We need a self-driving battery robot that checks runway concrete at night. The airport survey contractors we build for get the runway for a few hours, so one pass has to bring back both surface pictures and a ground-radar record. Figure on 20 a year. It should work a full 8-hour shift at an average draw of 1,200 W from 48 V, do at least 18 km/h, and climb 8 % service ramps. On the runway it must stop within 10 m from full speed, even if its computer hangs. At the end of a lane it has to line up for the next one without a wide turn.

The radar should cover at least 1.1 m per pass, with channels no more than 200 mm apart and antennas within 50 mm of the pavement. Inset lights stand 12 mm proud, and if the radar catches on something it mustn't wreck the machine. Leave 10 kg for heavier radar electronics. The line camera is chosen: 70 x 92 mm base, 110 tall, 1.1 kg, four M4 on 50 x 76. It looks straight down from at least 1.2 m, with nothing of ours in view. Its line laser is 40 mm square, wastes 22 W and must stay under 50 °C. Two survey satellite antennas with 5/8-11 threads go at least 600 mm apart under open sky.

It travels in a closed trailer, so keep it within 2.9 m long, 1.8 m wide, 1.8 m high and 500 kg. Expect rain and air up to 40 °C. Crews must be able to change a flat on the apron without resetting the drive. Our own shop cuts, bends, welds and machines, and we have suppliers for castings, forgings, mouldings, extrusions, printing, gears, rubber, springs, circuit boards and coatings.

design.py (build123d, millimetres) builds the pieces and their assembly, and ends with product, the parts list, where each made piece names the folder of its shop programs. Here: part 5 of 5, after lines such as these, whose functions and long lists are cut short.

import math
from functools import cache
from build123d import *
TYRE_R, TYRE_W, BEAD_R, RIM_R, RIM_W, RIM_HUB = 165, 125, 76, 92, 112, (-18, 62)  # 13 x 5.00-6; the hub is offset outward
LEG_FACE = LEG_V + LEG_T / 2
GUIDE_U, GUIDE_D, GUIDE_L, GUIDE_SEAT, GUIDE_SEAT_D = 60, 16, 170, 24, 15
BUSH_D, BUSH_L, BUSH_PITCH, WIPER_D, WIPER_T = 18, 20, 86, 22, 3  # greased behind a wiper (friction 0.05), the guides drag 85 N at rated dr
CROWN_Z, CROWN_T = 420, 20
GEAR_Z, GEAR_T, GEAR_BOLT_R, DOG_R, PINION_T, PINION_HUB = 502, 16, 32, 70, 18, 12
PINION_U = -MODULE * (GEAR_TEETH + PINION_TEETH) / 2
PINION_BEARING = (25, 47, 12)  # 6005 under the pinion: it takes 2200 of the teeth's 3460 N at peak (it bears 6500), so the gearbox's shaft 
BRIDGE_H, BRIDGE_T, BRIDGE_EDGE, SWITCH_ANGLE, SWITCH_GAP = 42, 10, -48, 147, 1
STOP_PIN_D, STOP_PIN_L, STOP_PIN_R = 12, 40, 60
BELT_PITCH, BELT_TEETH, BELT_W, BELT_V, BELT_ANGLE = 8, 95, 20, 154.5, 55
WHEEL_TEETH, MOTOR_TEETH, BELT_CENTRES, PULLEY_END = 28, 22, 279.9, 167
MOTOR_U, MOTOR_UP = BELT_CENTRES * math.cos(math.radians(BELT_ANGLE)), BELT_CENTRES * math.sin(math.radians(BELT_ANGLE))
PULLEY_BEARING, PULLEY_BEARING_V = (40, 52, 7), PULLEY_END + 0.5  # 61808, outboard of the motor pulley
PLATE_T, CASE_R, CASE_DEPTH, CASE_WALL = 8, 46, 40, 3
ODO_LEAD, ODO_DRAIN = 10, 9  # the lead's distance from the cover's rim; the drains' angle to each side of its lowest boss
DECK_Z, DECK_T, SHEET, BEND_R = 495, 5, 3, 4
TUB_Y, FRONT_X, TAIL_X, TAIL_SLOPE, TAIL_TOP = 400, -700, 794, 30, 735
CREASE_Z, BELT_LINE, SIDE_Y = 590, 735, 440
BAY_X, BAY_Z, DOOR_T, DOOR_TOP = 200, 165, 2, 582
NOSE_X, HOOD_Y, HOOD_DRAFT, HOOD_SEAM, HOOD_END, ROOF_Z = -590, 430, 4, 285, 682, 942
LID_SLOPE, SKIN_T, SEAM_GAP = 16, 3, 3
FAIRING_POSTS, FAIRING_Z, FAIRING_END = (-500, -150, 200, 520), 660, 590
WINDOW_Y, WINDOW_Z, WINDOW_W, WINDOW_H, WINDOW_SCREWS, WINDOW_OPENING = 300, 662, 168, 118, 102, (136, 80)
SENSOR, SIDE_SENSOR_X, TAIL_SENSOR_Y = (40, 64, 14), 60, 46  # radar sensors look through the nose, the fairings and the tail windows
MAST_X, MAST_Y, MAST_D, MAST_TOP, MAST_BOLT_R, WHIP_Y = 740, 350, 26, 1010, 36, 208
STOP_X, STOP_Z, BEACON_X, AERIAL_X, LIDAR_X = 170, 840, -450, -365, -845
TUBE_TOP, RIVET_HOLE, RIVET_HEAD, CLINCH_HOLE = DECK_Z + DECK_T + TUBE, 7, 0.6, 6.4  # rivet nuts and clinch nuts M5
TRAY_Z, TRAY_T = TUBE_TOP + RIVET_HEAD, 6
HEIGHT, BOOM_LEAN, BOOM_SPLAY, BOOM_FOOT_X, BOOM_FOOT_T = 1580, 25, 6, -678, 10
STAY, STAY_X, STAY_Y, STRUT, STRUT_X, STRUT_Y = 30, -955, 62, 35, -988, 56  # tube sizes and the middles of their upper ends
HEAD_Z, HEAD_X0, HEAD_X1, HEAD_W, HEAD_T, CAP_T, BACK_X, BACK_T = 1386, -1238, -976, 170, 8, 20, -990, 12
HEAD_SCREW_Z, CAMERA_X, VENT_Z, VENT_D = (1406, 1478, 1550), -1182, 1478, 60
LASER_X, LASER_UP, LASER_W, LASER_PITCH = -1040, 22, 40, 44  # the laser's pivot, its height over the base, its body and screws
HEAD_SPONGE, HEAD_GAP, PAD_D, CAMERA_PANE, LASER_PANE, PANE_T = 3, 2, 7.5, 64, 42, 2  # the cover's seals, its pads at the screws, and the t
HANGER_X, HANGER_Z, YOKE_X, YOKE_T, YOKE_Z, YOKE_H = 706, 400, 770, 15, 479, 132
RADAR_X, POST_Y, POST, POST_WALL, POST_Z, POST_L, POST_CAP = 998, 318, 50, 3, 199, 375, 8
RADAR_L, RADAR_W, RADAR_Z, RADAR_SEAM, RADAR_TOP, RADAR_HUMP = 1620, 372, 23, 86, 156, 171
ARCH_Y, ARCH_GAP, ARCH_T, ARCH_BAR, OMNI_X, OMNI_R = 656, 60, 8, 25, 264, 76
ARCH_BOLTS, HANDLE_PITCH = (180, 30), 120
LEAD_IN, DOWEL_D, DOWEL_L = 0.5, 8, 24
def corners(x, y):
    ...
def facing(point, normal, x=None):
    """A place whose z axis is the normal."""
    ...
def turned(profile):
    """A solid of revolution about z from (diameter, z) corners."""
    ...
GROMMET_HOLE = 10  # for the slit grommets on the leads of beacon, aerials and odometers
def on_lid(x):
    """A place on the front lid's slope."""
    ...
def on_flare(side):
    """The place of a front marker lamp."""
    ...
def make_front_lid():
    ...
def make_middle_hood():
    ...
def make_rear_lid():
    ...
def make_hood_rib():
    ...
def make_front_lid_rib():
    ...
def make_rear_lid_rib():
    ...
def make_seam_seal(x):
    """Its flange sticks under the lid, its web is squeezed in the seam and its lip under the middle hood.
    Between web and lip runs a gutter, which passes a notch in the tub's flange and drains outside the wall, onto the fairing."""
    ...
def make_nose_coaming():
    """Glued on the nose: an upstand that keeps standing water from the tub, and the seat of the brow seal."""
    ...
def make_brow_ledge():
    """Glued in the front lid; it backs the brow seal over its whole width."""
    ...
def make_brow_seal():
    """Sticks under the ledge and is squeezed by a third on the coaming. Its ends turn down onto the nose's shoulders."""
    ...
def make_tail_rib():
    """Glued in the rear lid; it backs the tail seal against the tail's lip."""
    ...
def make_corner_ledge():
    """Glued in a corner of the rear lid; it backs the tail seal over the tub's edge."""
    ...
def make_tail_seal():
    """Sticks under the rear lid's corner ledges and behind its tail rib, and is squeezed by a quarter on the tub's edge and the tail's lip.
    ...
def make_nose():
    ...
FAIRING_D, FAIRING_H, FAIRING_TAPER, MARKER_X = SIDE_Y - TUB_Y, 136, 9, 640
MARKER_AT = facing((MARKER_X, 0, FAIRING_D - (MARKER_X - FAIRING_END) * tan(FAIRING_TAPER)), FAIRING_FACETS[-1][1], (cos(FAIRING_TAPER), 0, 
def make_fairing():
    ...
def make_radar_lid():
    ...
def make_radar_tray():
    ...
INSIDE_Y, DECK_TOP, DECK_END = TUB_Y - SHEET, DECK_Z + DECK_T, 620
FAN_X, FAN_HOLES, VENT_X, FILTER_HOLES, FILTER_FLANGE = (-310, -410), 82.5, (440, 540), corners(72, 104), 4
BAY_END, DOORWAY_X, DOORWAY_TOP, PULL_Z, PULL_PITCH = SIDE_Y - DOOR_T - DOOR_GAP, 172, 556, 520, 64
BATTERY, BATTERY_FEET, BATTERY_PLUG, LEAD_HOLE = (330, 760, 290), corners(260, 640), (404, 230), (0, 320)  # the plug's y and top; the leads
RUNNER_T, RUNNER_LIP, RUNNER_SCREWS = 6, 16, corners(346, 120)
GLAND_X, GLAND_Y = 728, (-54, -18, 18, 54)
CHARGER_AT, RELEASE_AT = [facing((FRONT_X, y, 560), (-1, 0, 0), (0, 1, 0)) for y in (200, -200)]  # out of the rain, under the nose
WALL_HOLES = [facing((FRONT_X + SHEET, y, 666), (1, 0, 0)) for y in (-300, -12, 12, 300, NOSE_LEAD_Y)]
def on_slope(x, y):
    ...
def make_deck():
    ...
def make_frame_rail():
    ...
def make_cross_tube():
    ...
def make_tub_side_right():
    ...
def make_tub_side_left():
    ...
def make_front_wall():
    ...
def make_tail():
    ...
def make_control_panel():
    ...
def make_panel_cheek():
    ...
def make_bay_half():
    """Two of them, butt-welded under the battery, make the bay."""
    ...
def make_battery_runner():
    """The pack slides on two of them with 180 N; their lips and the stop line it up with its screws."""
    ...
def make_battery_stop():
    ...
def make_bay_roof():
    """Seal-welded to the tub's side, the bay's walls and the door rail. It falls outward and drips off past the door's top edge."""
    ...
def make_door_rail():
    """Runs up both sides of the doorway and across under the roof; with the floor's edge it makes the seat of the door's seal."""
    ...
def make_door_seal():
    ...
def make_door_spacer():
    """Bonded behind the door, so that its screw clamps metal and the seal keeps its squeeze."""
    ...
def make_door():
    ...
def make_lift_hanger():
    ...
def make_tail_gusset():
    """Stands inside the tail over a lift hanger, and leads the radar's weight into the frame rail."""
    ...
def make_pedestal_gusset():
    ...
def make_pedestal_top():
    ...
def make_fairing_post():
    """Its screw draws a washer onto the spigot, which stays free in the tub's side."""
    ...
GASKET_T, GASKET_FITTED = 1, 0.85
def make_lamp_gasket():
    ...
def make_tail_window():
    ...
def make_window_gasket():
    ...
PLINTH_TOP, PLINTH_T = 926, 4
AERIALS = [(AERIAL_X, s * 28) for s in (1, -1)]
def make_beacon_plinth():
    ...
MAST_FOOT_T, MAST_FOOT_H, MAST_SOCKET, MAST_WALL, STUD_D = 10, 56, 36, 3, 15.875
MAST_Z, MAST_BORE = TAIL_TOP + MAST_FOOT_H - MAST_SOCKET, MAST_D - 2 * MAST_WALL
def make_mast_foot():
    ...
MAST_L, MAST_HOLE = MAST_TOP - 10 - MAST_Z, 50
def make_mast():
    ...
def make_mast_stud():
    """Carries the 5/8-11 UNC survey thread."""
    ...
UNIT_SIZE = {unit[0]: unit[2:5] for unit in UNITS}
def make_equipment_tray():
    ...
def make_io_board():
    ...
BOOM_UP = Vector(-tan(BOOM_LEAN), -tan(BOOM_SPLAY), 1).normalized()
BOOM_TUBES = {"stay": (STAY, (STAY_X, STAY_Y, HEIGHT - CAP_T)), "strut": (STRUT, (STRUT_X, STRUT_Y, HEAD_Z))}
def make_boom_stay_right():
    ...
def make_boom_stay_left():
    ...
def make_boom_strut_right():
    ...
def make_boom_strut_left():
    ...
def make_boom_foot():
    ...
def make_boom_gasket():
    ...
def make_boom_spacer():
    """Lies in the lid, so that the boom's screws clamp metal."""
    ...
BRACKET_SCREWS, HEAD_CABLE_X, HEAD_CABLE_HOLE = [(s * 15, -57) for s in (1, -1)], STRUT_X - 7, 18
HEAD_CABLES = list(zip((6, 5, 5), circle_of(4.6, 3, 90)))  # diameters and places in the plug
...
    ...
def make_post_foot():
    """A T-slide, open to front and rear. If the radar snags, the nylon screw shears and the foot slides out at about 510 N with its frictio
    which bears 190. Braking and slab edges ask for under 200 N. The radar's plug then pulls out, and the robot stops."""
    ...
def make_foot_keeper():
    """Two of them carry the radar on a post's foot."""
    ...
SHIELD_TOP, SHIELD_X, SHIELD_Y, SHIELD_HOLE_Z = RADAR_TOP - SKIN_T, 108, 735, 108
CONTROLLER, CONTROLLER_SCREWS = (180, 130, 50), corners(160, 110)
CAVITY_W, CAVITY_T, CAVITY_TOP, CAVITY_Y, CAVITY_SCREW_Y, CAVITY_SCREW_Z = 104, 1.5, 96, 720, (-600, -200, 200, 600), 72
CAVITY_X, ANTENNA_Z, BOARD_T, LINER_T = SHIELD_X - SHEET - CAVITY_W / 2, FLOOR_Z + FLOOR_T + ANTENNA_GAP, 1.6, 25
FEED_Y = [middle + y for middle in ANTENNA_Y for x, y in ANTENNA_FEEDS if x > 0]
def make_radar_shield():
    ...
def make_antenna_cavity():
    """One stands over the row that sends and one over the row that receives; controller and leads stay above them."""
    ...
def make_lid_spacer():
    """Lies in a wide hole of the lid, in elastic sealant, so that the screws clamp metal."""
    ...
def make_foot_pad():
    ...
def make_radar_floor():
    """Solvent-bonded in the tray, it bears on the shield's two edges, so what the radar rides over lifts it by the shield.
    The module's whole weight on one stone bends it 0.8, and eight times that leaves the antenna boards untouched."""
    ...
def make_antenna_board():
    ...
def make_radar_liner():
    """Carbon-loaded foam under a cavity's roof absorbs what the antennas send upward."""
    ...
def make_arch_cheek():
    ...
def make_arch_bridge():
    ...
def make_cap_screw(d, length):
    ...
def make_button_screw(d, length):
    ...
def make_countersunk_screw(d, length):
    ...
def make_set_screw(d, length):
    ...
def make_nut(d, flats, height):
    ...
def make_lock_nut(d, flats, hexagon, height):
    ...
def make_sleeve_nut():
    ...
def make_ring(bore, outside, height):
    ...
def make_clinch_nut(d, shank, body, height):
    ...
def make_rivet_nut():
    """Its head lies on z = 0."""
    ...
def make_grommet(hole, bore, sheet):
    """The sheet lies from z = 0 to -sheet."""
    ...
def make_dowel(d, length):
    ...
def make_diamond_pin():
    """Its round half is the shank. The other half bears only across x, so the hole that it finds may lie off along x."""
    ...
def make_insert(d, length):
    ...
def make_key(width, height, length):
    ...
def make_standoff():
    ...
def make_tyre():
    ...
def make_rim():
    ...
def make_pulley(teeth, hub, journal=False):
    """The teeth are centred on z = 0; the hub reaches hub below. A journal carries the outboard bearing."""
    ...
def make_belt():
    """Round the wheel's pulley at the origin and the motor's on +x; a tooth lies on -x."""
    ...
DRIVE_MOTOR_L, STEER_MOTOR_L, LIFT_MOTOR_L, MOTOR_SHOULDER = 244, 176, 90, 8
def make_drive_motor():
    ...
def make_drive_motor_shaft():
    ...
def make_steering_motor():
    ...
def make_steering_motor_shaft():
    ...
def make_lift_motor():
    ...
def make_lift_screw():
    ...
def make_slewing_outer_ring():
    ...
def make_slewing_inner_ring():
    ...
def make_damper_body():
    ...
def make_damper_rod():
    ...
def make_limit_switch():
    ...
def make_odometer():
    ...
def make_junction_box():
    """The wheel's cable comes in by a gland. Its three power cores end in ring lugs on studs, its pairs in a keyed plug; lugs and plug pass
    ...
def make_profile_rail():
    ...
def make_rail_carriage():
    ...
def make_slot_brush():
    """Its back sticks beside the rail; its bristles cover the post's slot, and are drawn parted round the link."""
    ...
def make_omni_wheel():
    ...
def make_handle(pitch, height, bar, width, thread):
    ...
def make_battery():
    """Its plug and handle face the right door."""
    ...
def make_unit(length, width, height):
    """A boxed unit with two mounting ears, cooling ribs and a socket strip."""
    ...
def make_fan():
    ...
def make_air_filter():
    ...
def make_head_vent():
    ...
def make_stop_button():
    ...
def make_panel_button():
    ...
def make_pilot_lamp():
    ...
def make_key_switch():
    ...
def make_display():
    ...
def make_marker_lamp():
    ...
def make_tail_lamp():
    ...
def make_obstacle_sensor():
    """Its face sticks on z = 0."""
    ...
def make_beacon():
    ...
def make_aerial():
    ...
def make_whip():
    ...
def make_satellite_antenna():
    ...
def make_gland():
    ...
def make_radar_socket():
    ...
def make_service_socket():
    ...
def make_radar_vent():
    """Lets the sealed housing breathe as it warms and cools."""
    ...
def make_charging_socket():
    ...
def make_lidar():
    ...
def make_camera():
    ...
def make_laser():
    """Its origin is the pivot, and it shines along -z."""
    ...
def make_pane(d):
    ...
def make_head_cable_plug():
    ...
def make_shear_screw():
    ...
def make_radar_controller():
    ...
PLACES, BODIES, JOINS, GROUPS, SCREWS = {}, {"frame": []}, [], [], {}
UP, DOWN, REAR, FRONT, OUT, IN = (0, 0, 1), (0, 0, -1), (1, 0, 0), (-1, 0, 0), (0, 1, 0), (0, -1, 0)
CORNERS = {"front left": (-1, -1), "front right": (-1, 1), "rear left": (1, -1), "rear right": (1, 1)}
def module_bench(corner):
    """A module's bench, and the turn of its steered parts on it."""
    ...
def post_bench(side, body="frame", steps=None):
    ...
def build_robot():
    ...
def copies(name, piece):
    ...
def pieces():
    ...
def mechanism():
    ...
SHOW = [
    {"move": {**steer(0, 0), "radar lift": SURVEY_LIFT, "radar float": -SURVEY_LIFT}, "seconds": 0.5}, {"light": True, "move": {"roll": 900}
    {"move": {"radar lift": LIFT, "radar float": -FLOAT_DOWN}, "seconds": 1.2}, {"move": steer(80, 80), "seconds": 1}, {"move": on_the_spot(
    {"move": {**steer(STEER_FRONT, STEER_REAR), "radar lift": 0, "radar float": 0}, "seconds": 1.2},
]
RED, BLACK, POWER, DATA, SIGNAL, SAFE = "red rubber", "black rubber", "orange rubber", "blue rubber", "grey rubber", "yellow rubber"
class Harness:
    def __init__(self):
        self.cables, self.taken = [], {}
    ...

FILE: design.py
def wire_module(harness, corner):
    fixed, angle = module_bench(corner)
    steered, crown, carrier = fixed.within(Rot(0, 0, angle)), f"{corner} crown", f"{corner} carrier"
    end, side = CORNERS[corner]
    driver = f"Servo driver-{corners(2, 2).index((end, side)) + 1}"

    def from_driver(d, finish, z, *way):
        start = harness.socket(driver, d)
        harness.lay(d, finish, start, (start.X, start.Y, z), *way)

    def carried(u, v, up):
        return [carrier, steered.point((u, v, TYRE_R + up))]

    # One hybrid torsion cable. From the driver to the hub plug it stands in a free arch 0.9 m long, so full steering twists it 100 degrees a metre.
    # Under the crown it slides through the fairlead on the motor cover, which keeps it off the tyre as the wheel springs.
    outside = LEG_FACE + PLATE_T
    from_driver(WHEEL_CABLE, POWER, LOOP_Z, fixed.point((0, 0, LOOP_Z)), fixed.point((0, 0, GEAR_Z + GEAR_T)), [crown, steered.point((0, 0, CROWN_Z - 22))],
                carried(JUNCTION_U, GLAND_L - outside + 108, GLAND_UP), carried(JUNCTION_U, GLAND_L - outside, GLAND_UP))
    for d, finish, z in ((7, POWER, 680), (5, SIGNAL, 700)):
        from_driver(d, finish, z, fixed.point((PINION_U - 80, 0, z)), fixed.point((PINION_U - 30 + 3 * (z > 690), 0, z)))
    for u, v in SWITCHES:
        from_driver(4, BLACK, 630, fixed.point((PINION_U - 50, 1.2 * v, 630)), fixed.point((u, v, 630)), fixed.point((u, v, BASE_TOP + BRIDGE_H + 28)))
    harness.lay(14, POWER, carried(JUNCTION_U - 6, LEG_FACE - DRIVE_MOTOR_L, MOTOR_UP), carried(JUNCTION_U - 6, -outside, MOTOR_UP))
    harness.lay(4, BLACK, *[carried(u, -outside - ODO_LEAD, up) for u, up in ((JUNCTION_U - 24, 150), (110, 150), (0, 84), (0, 15))])
    harness.link(14, POWER, "Bus bar", driver)


def wire_tray(harness):
    plug, over_pack = BAY_Z + SHEET + RUNNER_T + BATTERY_PLUG[1], DECK_Z - 15
    for x, finish, unit in ((6.5, RED, "Main fuse"), (-6.5, BLACK, "Bus bar")):
        end = harness.socket(unit, 12)
        harness.lay(12, finish, (x, BATTERY_PLUG[0], plug), (x, BATTERY_PLUG[0], over_pack), (x, LEAD_HOLE[1], over_pack), (x, LEAD_HOLE[1], 715), (end.X, end.Y, 715), end)
    for d, finish, source, loads in (
            (12, RED, "Main fuse", "Contactor"), (12, RED, "Contactor", "Bus bar"),
            (5, RED, "Main fuse", "Converter 24 V, Converter 12 V"), (5, BLACK, "Bus bar", "Converter 24 V, Converter 12 V"), (3, SIGNAL, "Converter 24 V", "Converter 12 V"),
            (6, RED, "Converter 24 V", "supply, Computer-1, Computer-2, Safety relay, Watchdog relay"), (4, RED, "Converter 12 V", "Radio router, Ethernet switch, Satellite receiver, Inertial unit"),
            (6, DATA, "Ethernet switch", "Computer-1, Computer-2, Radio router, Satellite receiver"), (4, SIGNAL, "Computer-1", "computer, Inertial unit, Watchdog relay"),
            (4, SIGNAL, "Safety relay", "Contactor, Brake relay, Radio router"), (6, RED, "Safety relay", "safety"), (5, RED, "Bus bar", "Brake relay"),
            (4, SAFE, "Watchdog relay", "Servo driver-2, Brake relay"),
            (8, POWER, "Servo driver-3", "Brake chopper"), (4, SIGNAL, "Servo driver-1", "odometer")):
        for load in loads.split(", "):
            harness.link(d, finish, source, load)
    for d, finish, source in ((5, SIGNAL, "drivers"), (4, SAFE, "Safety relay"), (4, RED, "Brake relay")):  # CAN, safe torque off with the no-fault loop, and the brakes' rail go from driver to driver
        chain = [source, *[f"Servo driver-{n}" for n in (1, 3, 4, 2)]]
        for first, second in zip(chain, chain[1:]):
            harness.link(d, finish, first, second)
    for x in FAN_X:
        harness.trunk(3, BLACK, [(x, 45, DECK_TOP + 25), (x, 45, 640)], "fans")


def behind(place, *depths):
    return [(place * Pos(0, 0, -depth)).position for depth in depths]


def wire_body(harness):
    for name, unit in (("Start button", "Safety relay"), ("Off button", "Safety relay"), ("Key switch", "Converter 24 V")):
        harness.trunk(4, SIGNAL, behind(PLACES[name][0], 36, 80), unit)
    harness.trunk(4, SIGNAL, behind(PLACES["Battery display"][0], 24, 80), "Converter 12 V")
    for x, finish, unit in ((6, RED, "Main fuse"), (-6, BLACK, "Bus bar")):
        harness.trunk(8, finish, behind(CHARGER_AT * Pos(x, 0), 34, 100), unit)
    for x, finish, unit in ((5, RED, "Brake relay"), (0, RED, "Main fuse"), (-5, SAFE, "Safety relay")):
        harness.trunk(4, finish, behind(RELEASE_AT * Pos(x, 0), 36, 100), unit)
    for k, s in enumerate((1, -1)):
        harness.trunk(5, SIGNAL, behind(PLACES["Stop button"][k], 47, 110), "Safety relay")
        harness.trunk(4, BLACK, behind(PLACES["Status lamp"][k], 36, 110), "status")
        harness.trunk(4, BLACK, [(TAIL_X - SHEET - 22, s * WINDOW_Y, WINDOW_Z), (690, s * WINDOW_Y, WINDOW_Z)], "tail")
        rear = facing((0, s * TUB_Y, FAIRING_Z), (0, s, 0), REAR) * MARKER_AT
        harness.trunk(4, BLACK, [*behind(rear, 14 - GASKET_FITTED), (MARKER_X, s * 300, FAIRING_Z)], "markers")
        harness.trunk(4, BLACK, [*behind(on_flare(s), 14 - GASKET_FITTED), (-750, s * 300, 666), (-660, s * 300, 666)], "markers")
        harness.trunk(4, BLACK, [(MAST_X, s * WHIP_Y, TAIL_TOP - 14), (MAST_X, s * WHIP_Y, 690)], "Radio router")
        harness.trunk(3, BLACK, [*behind(on_lid(AERIAL_X) * Pos(0, AERIALS[k][1]), -3, 30), (*AERIALS[k], 780)], "Radio router")
        hole = MAST_Z + MAST_L - MAST_HOLE
        harness.trunk(3, BLACK, [(MAST_X - 30, s * MAST_Y, MAST_TOP + 14), (MAST_X - 30, s * MAST_Y, hole), (MAST_X + 6, s * MAST_Y, hole), (MAST_X, s * MAST_Y, 690)], "Satellite receiver")
    *around, ahead = PLACES["Obstacle sensor"]
    for place in around:
        harness.trunk(4, SAFE, behind(place, -SENSOR[2], -110), "Safety relay")
    harness.trunk(4, BLACK, [(BEACON_X, 0, PLINTH_TOP - 14), *behind(on_lid(BEACON_X), -8, 30), (BEACON_X, 0, 800)], "beacon")
    for d, finish, (x, y), wall, unit in ((6, DATA, (0, -2.8), -12, "Ethernet switch"), (3.5, RED, (2.2, 3), 14, "Converter 12 V"), (3.5, SAFE, (-2.2, 3), 10, "Safety relay")):
        harness.trunk(d, finish, [(LIDAR_X + x, y, BELT_LINE), (LIDAR_X + x, y, 666), (-760, wall, 666), (-440, wall, 666)], unit)
    top, inside = Vector(BOOM_TUBES["strut"][1]), HEAD_Z + HEAD_T
    from_camera = lambda y, z: [(CAMERA_X + 35, y, inside + z), (CAMERA_X + 75, y, inside + z), (LASER_X, STRUT_Y + y - 30, inside + z)]
    from_laser = [(LASER_AT * Pos(0, y, 30)).position for y in (LASER_W / 2, STRUT_Y)]
    leads = ((DATA, from_camera(36, 18), "Computer-2"), (RED, from_laser, "laser"), (RED, from_camera(24, 18), "camera"))
    for (d, (x, y)), (finish, start, unit) in zip(HEAD_CABLES, leads):
        down_strut = [top + Vector(x, y, 0) + BOOM_UP * (rise / BOOM_UP.Z) for rise in (-50, 762 - HEAD_Z)]
        through_base = [(HEAD_CABLE_X + x, STRUT_Y + y, z) for z in (inside + 18, HEAD_Z - 6)]
        harness.trunk(d, finish, [*start, *through_base, *down_strut, (NOSE_X + 50, down_strut[1].Y, 762)], unit)
    harness.trunk(4, SAFE, [*behind(ahead, -SENSOR[2], -60), *behind(WALL_HOLES[-1], 60, -260)], "Safety relay")


def wire_radar(harness):
    def through_gland(y, hole_y):
        gland = on_slope(GLAND_X, y)
        return [(YOKE_X + 30, hole_y, YOKE_Z), (YOKE_X - 34, hole_y, YOKE_Z), *behind(gland, -30, 70)]

    for s, name in ((1, "right"), (-1, "left")):
        lead = lambda x: ["posts", post_bench(s).point((x, *POST_LEAD))]
        harness.trunk(6, BLACK, [lead(-16), lead(-70), (YOKE_X + 150, s * 190, 552), (YOKE_X + 120, s * 100, 410), *through_gland(s * GLAND_Y[-1], s * 21)], f"{name} lift")  # its loop gives the lift's travel
    socket = PLACES["Radar socket"][0]
    for d, finish, s, unit in ((6, DATA, -1, "Ethernet switch"), (6, BLACK, 1, "radar")):
        plug = [["radar", p] for p in behind(socket * Pos(s * 3.2, 0), -38, -110)]
        harness.trunk(d, finish, [*plug, (YOKE_X + 80, s * 6 - 40, 330), *through_gland(s * GLAND_Y[2], s * 7)], unit)
    inside = lambda x, y, z: ["radar", (RADAR_X + x, y, z)]
    harness.lay(8, BLACK, *[["radar", p] for p in behind(socket, 14, 33)], inside(-CONTROLLER[0] / 2, 0, SHIELD_HOLE_Z))
    harness.lay(5, BLACK, *[["radar", p] for p in behind(PLACES["Service socket"][0], 10, 36)], inside(SHIELD_X + 25, 0, SHIELD_HOLE_Z), inside(CONTROLLER[0] / 2, 0, SHIELD_HOLE_Z))
    for x in (CAVITY_X, -CAVITY_X):  # RG316 with SMA plugs; each lead is gripped by its grommet
        for y in FEED_Y:
            end, z = math.copysign(CONTROLLER[1] / 2, y), 108 + abs(y) / 18
            harness.lay(2.5, BLACK, inside(x, end, z), inside(x, y, z), inside(x, y, ANTENNA_Z + BOARD_T + 0.4))


# Rail        Source                                  Loads
# 48 V        battery 200 Ah, its plug, fuse block    ahead of the contactor (35 mm2): charging socket (80 A), converters (20 A and 5 A), gauge; minus returns by the bus bar
# 48 V drive  200 A fuse, contactor                   bus bar, with a 60 A fuse for each servo driver (2 x 10 mm2); the chopper takes what the motors feed back
# 48 V brake  drive bus, 5 A fuse, brake relay        the four brakes (0.4 A each), by terminals at the drivers; it is dead whenever the 200 A fuse or the contactor is open
# 24 V        converter, 25 A                         computers, safety relay and obstacle sensors, watchdog, coils of contactor and brake relay, IO board (10 A), and from that camera and radar
# 24 V safe   IO board, by a safety contact (8 A)     the lift's two bridges and the laser
# 12 V        converter, 8 A                          router, switch, receiver, inertial unit, lidar (red lead)
# Wheel motor            servo driver channel 1 (90 A peak): 6 mm2 cores of the orange hybrid cable, through the steering hub to 125 A studs in the junction box (29 A at rated load)
# Its brake and encoder  pairs in the same cable, with a keyed plug at each end; the odometer joins them at the junction box
# Steering motor         servo driver channel 2 (20 A peak): orange 7 mm cable, grey encoder cable; the two limit switches on its inputs
# Lift motors            two bridges of the IO board (limited to 2.9 A), with Hall encoder and end switches in the same 6 mm lead
# Camera, radar          each has a blue data lead, and a lead from the IO board with 24 V and the trigger: the first driver's odometer pulses
# Laser                  24 V safe and an enable line from the IO board, which is high only while the robot surveys at over 1 km/h
# Lamps, beacon, fans    five low-side switches of the IO board
# Obstacle sensors       the lidar and a radar sensor under it watch the front, two radar sensors the sides and two the rear; each has its own yellow lead to the safety relay
# The key switch turns the converters on. The start button then closes the safety relay, and that the contactor.
# The brake relay's coil lies in one loop with a contact of the safety relay, the no-fault contacts of all four drivers and the watchdog relay. The first computer
# pulses the watchdog only while it means to drive or steer, and hears every driver, the receiver, the radio and the radar. So the brakes set at every halt, on a driver's fault
# or undervoltage, and 0.1 s after the computer hangs; the relay's back contact then has the safety relay take the torque off the drivers.
# Stop buttons (2 NC, in series), off button, radio stop and an obstacle in a sensor's field open the relay's four contacts. Two take the torque off all drivers (yellow lead); one drops contactor and
# brake relay, so the brakes set at any speed (7 m from 21 km/h); one cuts lift and laser. The computers run on.
# The front field grows with the speed, to 10 m. The others reach 1.5 m past the radar's ends; sideways, backward and on the spot the robot keeps under 2 km/h, with its radar lifted. On ramps it keeps to 18 km/h.
# The release switch feeds the brakes from a 5 A fuse ahead of the contactor and opens the stop loop, so that a dead robot can be pushed; with a flat battery, the charging socket feeds it.
# CAN runs from the first computer through the IO board to the four drivers.
def cables():
    harness = Harness()
    wire_tray(harness)
    for corner in CORNERS:
        wire_module(harness, corner)
    wire_body(harness)
    wire_radar(harness)
    return harness.cables


if __name__ == "__main__":
    order = build_robot()
    assembly = Compound(children=[
        *copies("Deck", make_deck()),  # Deck
        *copies("Frame rail", make_frame_rail()),  # Frame rail
        *copies("Cross tube", make_cross_tube()),  # Cross tube
        *copies("Front wall", make_front_wall()),  # Front wall
        *copies("Tail", make_tail()),  # Tail
        *copies("Tail gusset", make_tail_gusset()),  # Tail gusset
        *copies("Panel cheek", make_panel_cheek()),  # Panel cheek
        *copies("Control panel", make_control_panel()),  # Control panel
        *copies("Tub side right", make_tub_side_right()),  # Tub side right
        *copies("Tub side left", make_tub_side_left()),  # Tub side left
        *copies("Bay half", make_bay_half()),  # Bay half
        *copies("Door rail", make_door_rail()),  # Door rail
        *copies("Bay roof", make_bay_roof()),  # Bay roof
        *copies("Door spacer", make_door_spacer()),  # Door spacer
        *copies("Battery stop", make_battery_stop()),  # Battery stop
        *copies("Battery runner", make_battery_runner()),  # Battery runner
        *copies("Lift hanger", make_lift_hanger()),  # Lift hanger
        *copies("Pedestal gusset", make_pedestal_gusset()),  # Pedestal gusset
        *copies("Pedestal top", make_pedestal_top()),  # Pedestal top
        *copies("Steering base", make_steering_base()),  # Steering base
        *copies("Steering hub", make_steering_hub()),  # Steering hub
        *copies("Hub plug", make_hub_plug()),  # Hub plug
        *copies("Crown", make_crown()),  # Crown
        *copies("Guide sleeve", make_guide_sleeve()),  # Guide sleeve
        *copies("Steering gear", make_steering_gear()),  # Steering gear
        *copies("Motor bridge", make_motor_bridge()),  # Motor bridge
        *copies("Steering pinion", make_steering_pinion()),  # Steering pinion
        *copies("Fairlead", make_fairlead()),  # Fairlead
        *copies("Axle", make_axle()),  # Axle
        *copies("Inner axle", make_inner_axle()),  # Inner axle
        *copies("Pulley bridge", make_pulley_bridge()),  # Pulley bridge
        *copies("Fork leg", make_fork_leg()),  # Fork leg
        *copies("Guide rod", make_guide_rod()),  # Guide rod
        *copies("Bump ring", make_bump_ring()),  # Bump ring
        *copies("Coil spring", make_coil_spring()),  # Coil spring
        *copies("Spring seat", make_spring_seat()),  # Spring seat
        *copies("Drive plate a", make_drive_plate_a()),  # Drive plate a
        *copies("Jack block", make_jack_block()),  # Jack block
        *copies("Motor steady", make_motor_steady()),  # Motor steady
        *copies("Inner arm", make_inner_arm()),  # Inner arm
        *copies("End washer", make_end_washer()),  # End washer
        *copies("Belt case a", make_belt_case_a()),  # Belt case a
        *copies("Odometer cover", make_odometer_cover()),  # Odometer cover
        *copies("Motor cover a", make_motor_cover_a()),  # Motor cover a
        *copies("Drive plate b", make_drive_plate_b()),  # Drive plate b
        *copies("Belt case b", make_belt_case_b()),  # Belt case b
        *copies("Motor cover b", make_motor_cover_b()),  # Motor cover b
        *copies("Tail window", make_tail_window()),  # Tail window
        *copies("Window gasket", make_window_gasket()),  # Window gasket
        *copies("Fairing", make_fairing()),  # Fairing
        *copies("Fairing post", make_fairing_post()),  # Fairing post
        *copies("Lamp gasket", make_lamp_gasket()),  # Lamp gasket
        *copies("Equipment tray", make_equipment_tray()),  # Equipment tray
        *copies("IO board", make_io_board()),  # IO board
        *copies("Door", make_door()),  # Door
        *copies("Nose", make_nose()),  # Nose
        *copies("Front lid", make_front_lid()),  # Front lid
        *copies("Front lid rib", make_front_lid_rib()),  # Front lid rib
        *copies("Beacon plinth", make_beacon_plinth()),  # Beacon plinth
        *copies("Rear lid", make_rear_lid()),  # Rear lid
        *copies("Rear lid rib", make_rear_lid_rib()),  # Rear lid rib
        *copies("Nose coaming", make_nose_coaming()),  # Nose coaming
        *copies("Brow ledge", make_brow_ledge()),  # Brow ledge
        *copies("Tail rib", make_tail_rib()),  # Tail rib
        *copies("Corner ledge", make_corner_ledge()),  # Corner ledge
        *copies("Middle hood", make_middle_hood()),  # Middle hood
        *copies("Hood rib", make_hood_rib()),  # Hood rib
        *copies("Mast foot", make_mast_foot()),  # Mast foot
        *copies("Mast", make_mast()),  # Mast
        *copies("Mast stud", make_mast_stud()),  # Mast stud
        *copies("Boom foot", make_boom_foot()),  # Boom foot
        *copies("Boom stay right", make_boom_stay_right()),  # Boom stay right
        *copies("Boom stay left", make_boom_stay_left()),  # Boom stay left
        *copies("Boom strut right", make_boom_strut_right()),  # Boom strut right
        *copies("Boom strut left", make_boom_strut_left()),  # Boom strut left
        *copies("Head base", make_head_base()),  # Head base
        *copies("Head back", make_head_back()),  # Head back
        *copies("Boom cap", make_boom_cap()),  # Boom cap
        *copies("Head cover", make_head_cover()),  # Head cover
        *copies("Head gasket", make_head_gasket()),  # Head gasket
        *copies("Lens ring", make_lens_ring()),  # Lens ring
        *copies("Boom spacer", make_boom_spacer()),  # Boom spacer
        *copies("Boom gasket", make_boom_gasket()),  # Boom gasket
        *copies("Boom brow", make_boom_brow()),  # Boom brow
        *copies("Laser bracket", make_laser_bracket()),  # Laser bracket
        *copies("Yoke plate", make_yoke_plate()),  # Yoke plate
        *copies("Yoke cheek", make_yoke_cheek()),  # Yoke cheek
        *copies("Yoke shim", make_yoke_shim()),  # Yoke shim
        *copies("Wing", make_wing()),  # Wing
        *copies("End plate", make_end_plate()),  # End plate
        *copies("Post right", make_post_right()),  # Post right
        *copies("Motor seat", make_motor_seat()),  # Motor seat
        *copies("Lift nut", make_lift_nut()),  # Lift nut
        *copies("Rod guide", make_rod_guide()),  # Rod guide
        *copies("Rod bush", make_rod_bush()),  # Rod bush
        *copies("Slotted bush", make_slotted_bush()),  # Slotted bush

        *copies("Float rod", make_float_rod()),  # Float rod
        *copies("Float buffer", make_float_buffer()),  # Float buffer
        *copies("Post foot", make_post_foot()),  # Post foot
        *copies("Foot keeper", make_foot_keeper()),  # Foot keeper
        *copies("Nut link", make_nut_link()),  # Nut link
        *copies("Post cap", make_post_cap()),  # Post cap
        *copies("Post left", make_post_left()),  # Post left
        *copies("Radar shield", make_radar_shield()),  # Radar shield
        *copies("Antenna cavity", make_antenna_cavity()),  # Antenna cavity
        *copies("Lid spacer", make_lid_spacer()),  # Lid spacer
        *copies("Foot pad", make_foot_pad()),  # Foot pad
        *copies("Radar lid", make_radar_lid()),  # Radar lid
        *copies("Arch bridge", make_arch_bridge()),  # Arch bridge
        *copies("Arch cheek", make_arch_cheek()),  # Arch cheek
        *copies("Radar tray", make_radar_tray()),  # Radar tray
        *copies("Radar floor", make_radar_floor()),  # Radar floor
        *copies("Antenna board", make_antenna_board()),  # Antenna board
        *copies("Radar liner", make_radar_liner()),  # Radar liner
        *copies("Clinch nut M5", make_clinch_nut(5, CLINCH_HOLE, 8.7, 2)),  # Clinch nut M5
        *copies("Rivet nut M5", make_rivet_nut()),  # Rivet nut M5
        *copies("Dowel", make_dowel(DOWEL_D, DOWEL_L)),  # Dowel
        *copies("Diamond pin", make_diamond_pin()),  # Diamond pin
        *copies("Stop pin", make_dowel(STOP_PIN_D, STOP_PIN_L)),  # Stop pin
        *copies("Slewing outer ring", make_slewing_outer_ring()),  # Slewing outer ring
        *copies("Slewing inner ring", make_slewing_inner_ring()),  # Slewing inner ring
        *copies("Guide bush", make_ring(GUIDE_D + 0.06, BUSH_D, BUSH_L)),  # Guide bush
        *copies("Rod wiper", make_ring(GUIDE_D, WIPER_D, WIPER_T)),  # Rod wiper
        *copies("Steering motor", make_steering_motor()),  # Steering motor
        *copies("Steering motor shaft", make_steering_motor_shaft()),  # Steering motor shaft
        *copies("Limit switch", make_limit_switch()),  # Limit switch
        *copies("Switch nut", make_nut(8, 13, 4)),  # Switch nut
        *copies("Large grommet", make_grommet(34, 30, FAIRLEAD_T)),  # Large grommet
        *copies("Tray grommet", make_grommet(34, 28, TRAY_T)),  # Tray grommet
        *copies("Coax grommet", make_grommet(10, 3, CAVITY_T)),  # Coax grommet
        *copies("Wheel key", make_key(8, 7, WHEEL_KEY_L)),  # Wheel key
        *copies("Rim", make_rim()),  # Rim
        *copies("Tyre", make_tyre()),  # Tyre
        *copies("Wheel bearing outer ring", make_ring(33.9, 52, 15)),  # Wheel bearing outer ring
        *copies("Wheel bearing inner ring", make_ring(25, 33.6, 15)),  # Wheel bearing inner ring
        *copies("Pulley bearing outer ring", make_ring(45.3, *PULLEY_BEARING[1:])),  # Pulley bearing outer ring
        *copies("Pulley bearing inner ring", make_ring(PULLEY_BEARING[0], 45, PULLEY_BEARING[2])),  # Pulley bearing inner ring
        *copies("Pinion bearing outer ring", make_ring(32.3, *PINION_BEARING[1:])),  # Pinion bearing outer ring
        *copies("Pinion bearing inner ring", make_ring(PINION_BEARING[0], 32, PINION_BEARING[2])),  # Pinion bearing inner ring
        *copies("Damper body", make_damper_body()),  # Damper body
        *copies("Damper rod", make_damper_rod()),  # Damper rod
        *copies("Sleeve nut", make_sleeve_nut()),  # Sleeve nut
        *copies("Drive motor", make_drive_motor()),  # Drive motor
        *copies("Drive motor shaft", make_drive_motor_shaft()),  # Drive motor shaft
        *copies("Nut M6", make_nut(6, 10, 5.2)),  # Nut M6
        *copies("Pulley key", make_key(6, 6, 28)),  # Pulley key
        *copies("Wheel pulley", make_pulley(WHEEL_TEETH, BELT_V - LEG_FACE)),  # Wheel pulley
        *copies("Motor pulley", make_pulley(MOTOR_TEETH, BELT_V - LEG_FACE - MOTOR_SHOULDER, journal=True)),  # Motor pulley
        *copies("Drive belt", make_belt()),  # Drive belt
        *copies("Odometer magnet", turned([(0, 0), (10, 0), (10, 3), (0, 3)])),  # Odometer magnet
        *copies("Odometer", make_odometer()),  # Odometer
        *copies("Junction box", make_junction_box()),  # Junction box
        *copies("Lock nut M4", make_lock_nut(4, 7, 3.2, 5)),  # Lock nut M4
        *copies("Lock nut M10", make_lock_nut(10, 16, 8.4, 11.4)),  # Lock nut M10
        *copies("Fan", make_fan()),  # Fan
        *copies("Air filter", make_air_filter()),  # Air filter
        *copies("Cable gland", make_gland()),  # Cable gland
        *copies("Gland nut M16", make_nut(16, 22, 5)),  # Gland nut M16
        *copies("Start button", make_panel_button()),  # Start button
        *copies("Panel nut M22", make_nut(22, 27, 5)),  # Panel nut M22
        *copies("Off button", make_panel_button()),  # Off button
        *copies("Key switch", make_key_switch()),  # Key switch
        *copies("Release switch", make_key_switch()),  # Release switch
        *copies("Battery display", make_display()),  # Battery display
        *copies("Charging socket", make_charging_socket()),  # Charging socket
        *copies("Gland nut M32", make_nut(32, 41, 5)),  # Gland nut M32
        *copies("Small grommet", make_grommet(14, 8, SHEET)),  # Small grommet
        *copies("Tail lamp", make_tail_lamp()),  # Tail lamp
        *copies("Whip antenna", make_whip()),  # Whip antenna
        *copies("Thin nut M12", make_nut(12, 17, 4)),  # Thin nut M12
        *copies("Marker lamp", make_marker_lamp()),  # Marker lamp
        *copies("Servo driver", make_unit(*UNIT_SIZE["Servo driver"])),  # Servo driver
        *copies("Computer", make_unit(*UNIT_SIZE["Computer"])),  # Computer
        *copies("Radio router", make_unit(*UNIT_SIZE["Radio router"])),  # Radio router
        *copies("Safety relay", make_unit(*UNIT_SIZE["Safety relay"])),  # Safety relay
        *copies("Brake relay", make_unit(*UNIT_SIZE["Brake relay"])),  # Brake relay
        *copies("Watchdog relay", make_unit(*UNIT_SIZE["Watchdog relay"])),  # Watchdog relay
        *copies("Brake chopper", make_unit(*UNIT_SIZE["Brake chopper"])),  # Brake chopper
        *copies("Ethernet switch", make_unit(*UNIT_SIZE["Ethernet switch"])),  # Ethernet switch
        *copies("Satellite receiver", make_unit(*UNIT_SIZE["Satellite receiver"])),  # Satellite receiver
        *copies("Inertial unit", make_unit(*UNIT_SIZE["Inertial unit"])),  # Inertial unit
        *copies("Contactor", make_unit(*UNIT_SIZE["Contactor"])),  # Contactor
        *copies("Main fuse", make_unit(*UNIT_SIZE["Main fuse"])),  # Main fuse
        *copies("Bus bar", make_unit(*UNIT_SIZE["Bus bar"])),  # Bus bar
        *copies("Converter 24 V", make_unit(*UNIT_SIZE["Converter 24 V"])),  # Converter 24 V
        *copies("Converter 12 V", make_unit(*UNIT_SIZE["Converter 12 V"])),  # Converter 12 V
        *copies("Standoff", make_standoff()),  # Standoff
        *copies("Battery", make_battery()),  # Battery
        *copies("Door pull", make_handle(PULL_PITCH, 20, 12, 20, 4)),  # Door pull
        *copies("Lidar", make_lidar()),  # Lidar
        *copies("Obstacle sensor", make_obstacle_sensor()),  # Obstacle sensor
        *copies("Front seam seal", make_seam_seal(-HOOD_SEAM)),  # Front seam seal
        *copies("Brow seal", make_brow_seal()),  # Brow seal
        *copies("Door seal", make_door_seal()),  # Door seal
        *copies("Head seal", make_head_seal()),  # Head seal
        *copies("Head cable plug", make_head_cable_plug()),  # Head cable plug
        *copies("Camera window", make_pane(CAMERA_PANE)),  # Camera window
        *copies("Laser window", make_pane(LASER_PANE)),  # Laser window
        *copies("Shear screw", make_shear_screw()),  # Shear screw
        *copies("Insert M4", make_insert(4, 8)),  # Insert M4
        *copies("Insert M5", make_insert(5, 10)),  # Insert M5
        *copies("Large washer M5", make_ring(5.3, 20, 1.2)),  # Large washer M5
        *copies("Beacon", make_beacon()),  # Beacon
        *copies("Aerial", make_aerial()),  # Aerial
        *copies("Aerial nut", make_nut(6, 8, 2.5)),  # Aerial nut
        *copies("Rear seam seal", make_seam_seal(HOOD_SEAM)),  # Rear seam seal
        *copies("Tail seal", make_tail_seal()),  # Tail seal
        *copies("Stop button", make_stop_button()),  # Stop button
        *copies("Status lamp", make_pilot_lamp()),  # Status lamp
        *copies("Mast grommet", make_grommet(8, 3, MAST_WALL + 1.5)),  # Mast grommet
        *copies("Post grommet", make_grommet(POST_LEAD_HOLE, 6, POST_WALL)),  # Post grommet
        *copies("Lead grommet", make_grommet(GROMMET_HOLE, 4, CASE_WALL)),  # Lead grommet
        *copies("Aerial grommet", make_grommet(GROMMET_HOLE, 3, SKIN_T)),  # Aerial grommet
        *copies("Satellite antenna", make_satellite_antenna()),  # Satellite antenna
        *copies("Camera", make_camera()),  # Camera
        *copies("Line laser", make_laser()),  # Line laser
        *copies("Head vent", make_head_vent()),  # Head vent
        *copies("Lift motor", make_lift_motor()),  # Lift motor
        *copies("Lift screw", make_lift_screw()),  # Lift screw
        *copies("Profile rail", make_profile_rail()),  # Profile rail
        *copies("Rail carriage", make_rail_carriage()),  # Rail carriage
        *copies("Slot brush", make_slot_brush()),  # Slot brush
        *copies("Washer M3", make_ring(3.2, 7, 0.5)),  # Washer M3
        *copies("Clinch nut M6", make_clinch_nut(6, 8.7, 11, 4)),  # Clinch nut M6
        *copies("Radar controller", make_radar_controller()),  # Radar controller
        *copies("Radar socket", make_radar_socket()),  # Radar socket
        *copies("Service socket", make_service_socket()),  # Service socket
        *copies("Radar vent", make_radar_vent()),  # Radar vent
        *copies("Nut M3", make_nut(3, 5.5, 2.4)),  # Nut M3
        *copies("Gland nut M20", make_nut(20, 26, 5)),  # Gland nut M20
        *copies("Omni wheel", make_omni_wheel()),  # Omni wheel
        *copies("Omni wheel sleeve", make_ring(8.2, 16, ARCH_GAP)),  # Omni wheel sleeve
        *copies("Lock nut M8", make_lock_nut(8, 13, 6.8, 9.2)),  # Lock nut M8
        *copies("Radar handle", make_handle(HANDLE_PITCH, 46, 15, 20, 6)),  # Radar handle
        *copies("Button screw M3x6", make_button_screw(3, 6)),  # Button screw M3x6
        *copies("Button screw M3x10", make_button_screw(3, 10)),  # Button screw M3x10
        *copies("Button screw M3x16", make_button_screw(3, 16)),  # Button screw M3x16
        *copies("Button screw M4x8", make_button_screw(4, 8)),  # Button screw M4x8
        *copies("Button screw M4x10", make_button_screw(4, 10)),  # Button screw M4x10
        *copies("Button screw M4x12", make_button_screw(4, 12)),  # Button screw M4x12
        *copies("Button screw M4x16", make_button_screw(4, 16)),  # Button screw M4x16
        *copies("Button screw M4x30", make_button_screw(4, 30)),  # Button screw M4x30
        *copies("Button screw M4x35", make_button_screw(4, 35)),  # Button screw M4x35
        *copies("Button screw M4x45", make_button_screw(4, 45)),  # Button screw M4x45
        *copies("Button screw M5x8", make_button_screw(5, 8)),  # Button screw M5x8
        *copies("Button screw M5x10", make_button_screw(5, 10)),  # Button screw M5x10
        *copies("Button screw M5x16", make_button_screw(5, 16)),  # Button screw M5x16
        *copies("Button screw M5x20", make_button_screw(5, 20)),  # Button screw M5x20
        *copies("Button screw M6x20", make_button_screw(6, 20)),  # Button screw M6x20
        *copies("Button screw M6x30", make_button_screw(6, 30)),  # Button screw M6x30
        *copies("Button screw M6x50", make_button_screw(6, 50)),  # Button screw M6x50
        *copies("Button screw M8x20", make_button_screw(8, 20)),  # Button screw M8x20
        *copies("Button screw M8x25", make_button_screw(8, 25)),  # Button screw M8x25
        *copies("Button screw M8x35", make_button_screw(8, 35)),  # Button screw M8x35
        *copies("Button screw M8x90", make_button_screw(8, 90)),  # Button screw M8x90
        *copies("Cap screw M3x10", make_cap_screw(3, 10)),  # Cap screw M3x10
        *copies("Cap screw M3x14", make_cap_screw(3, 14)),  # Cap screw M3x14
        *copies("Cap screw M4x40", make_cap_screw(4, 40)),  # Cap screw M4x40
        *copies("Cap screw M5x12", make_cap_screw(5, 12)),  # Cap screw M5x12
        *copies("Cap screw M5x20", make_cap_screw(5, 20)),  # Cap screw M5x20
        *copies("Cap screw M5x30", make_cap_screw(5, 30)),  # Cap screw M5x30
        *copies("Cap screw M5x50", make_cap_screw(5, 50)),  # Cap screw M5x50
        *copies("Cap screw M6x30", make_cap_screw(6, 30)),  # Cap screw M6x30
        *copies("Cap screw M6x35", make_cap_screw(6, 35)),  # Cap screw M6x35
        *copies("Cap screw M6x55", make_cap_screw(6, 55)),  # Cap screw M6x55
        *copies("Cap screw M8x25", make_cap_screw(8, 25)),  # Cap screw M8x25
        *copies("Cap screw M10x25", make_cap_screw(10, 25)),  # Cap screw M10x25
        *copies("Countersunk screw M8x25", make_countersunk_screw(8, 25)),  # Countersunk screw M8x25
        *copies("Set screw M4x6", make_set_screw(4, 6)),  # Set screw M4x6
    ])
    product = {
        "name": "Runway pavement inspection robot", "yearly": 20,
        "pieces": pieces(), "bodies": BODIES, "joins": JOINS, **mechanism(),
        "tools": [{"on": "Radar lid-1", "at": [RADAR_X, 0, RADAR_Z], "payload_kg": 10}],  # allowance for the heaviest radar module
        "cables": cables(), "order": order, "show": SHOW,
        "spec": {"grams": 450000, "size": [None, None, HEIGHT], "volts": 48, "watts": 1200, "run_hours": 8},
    }
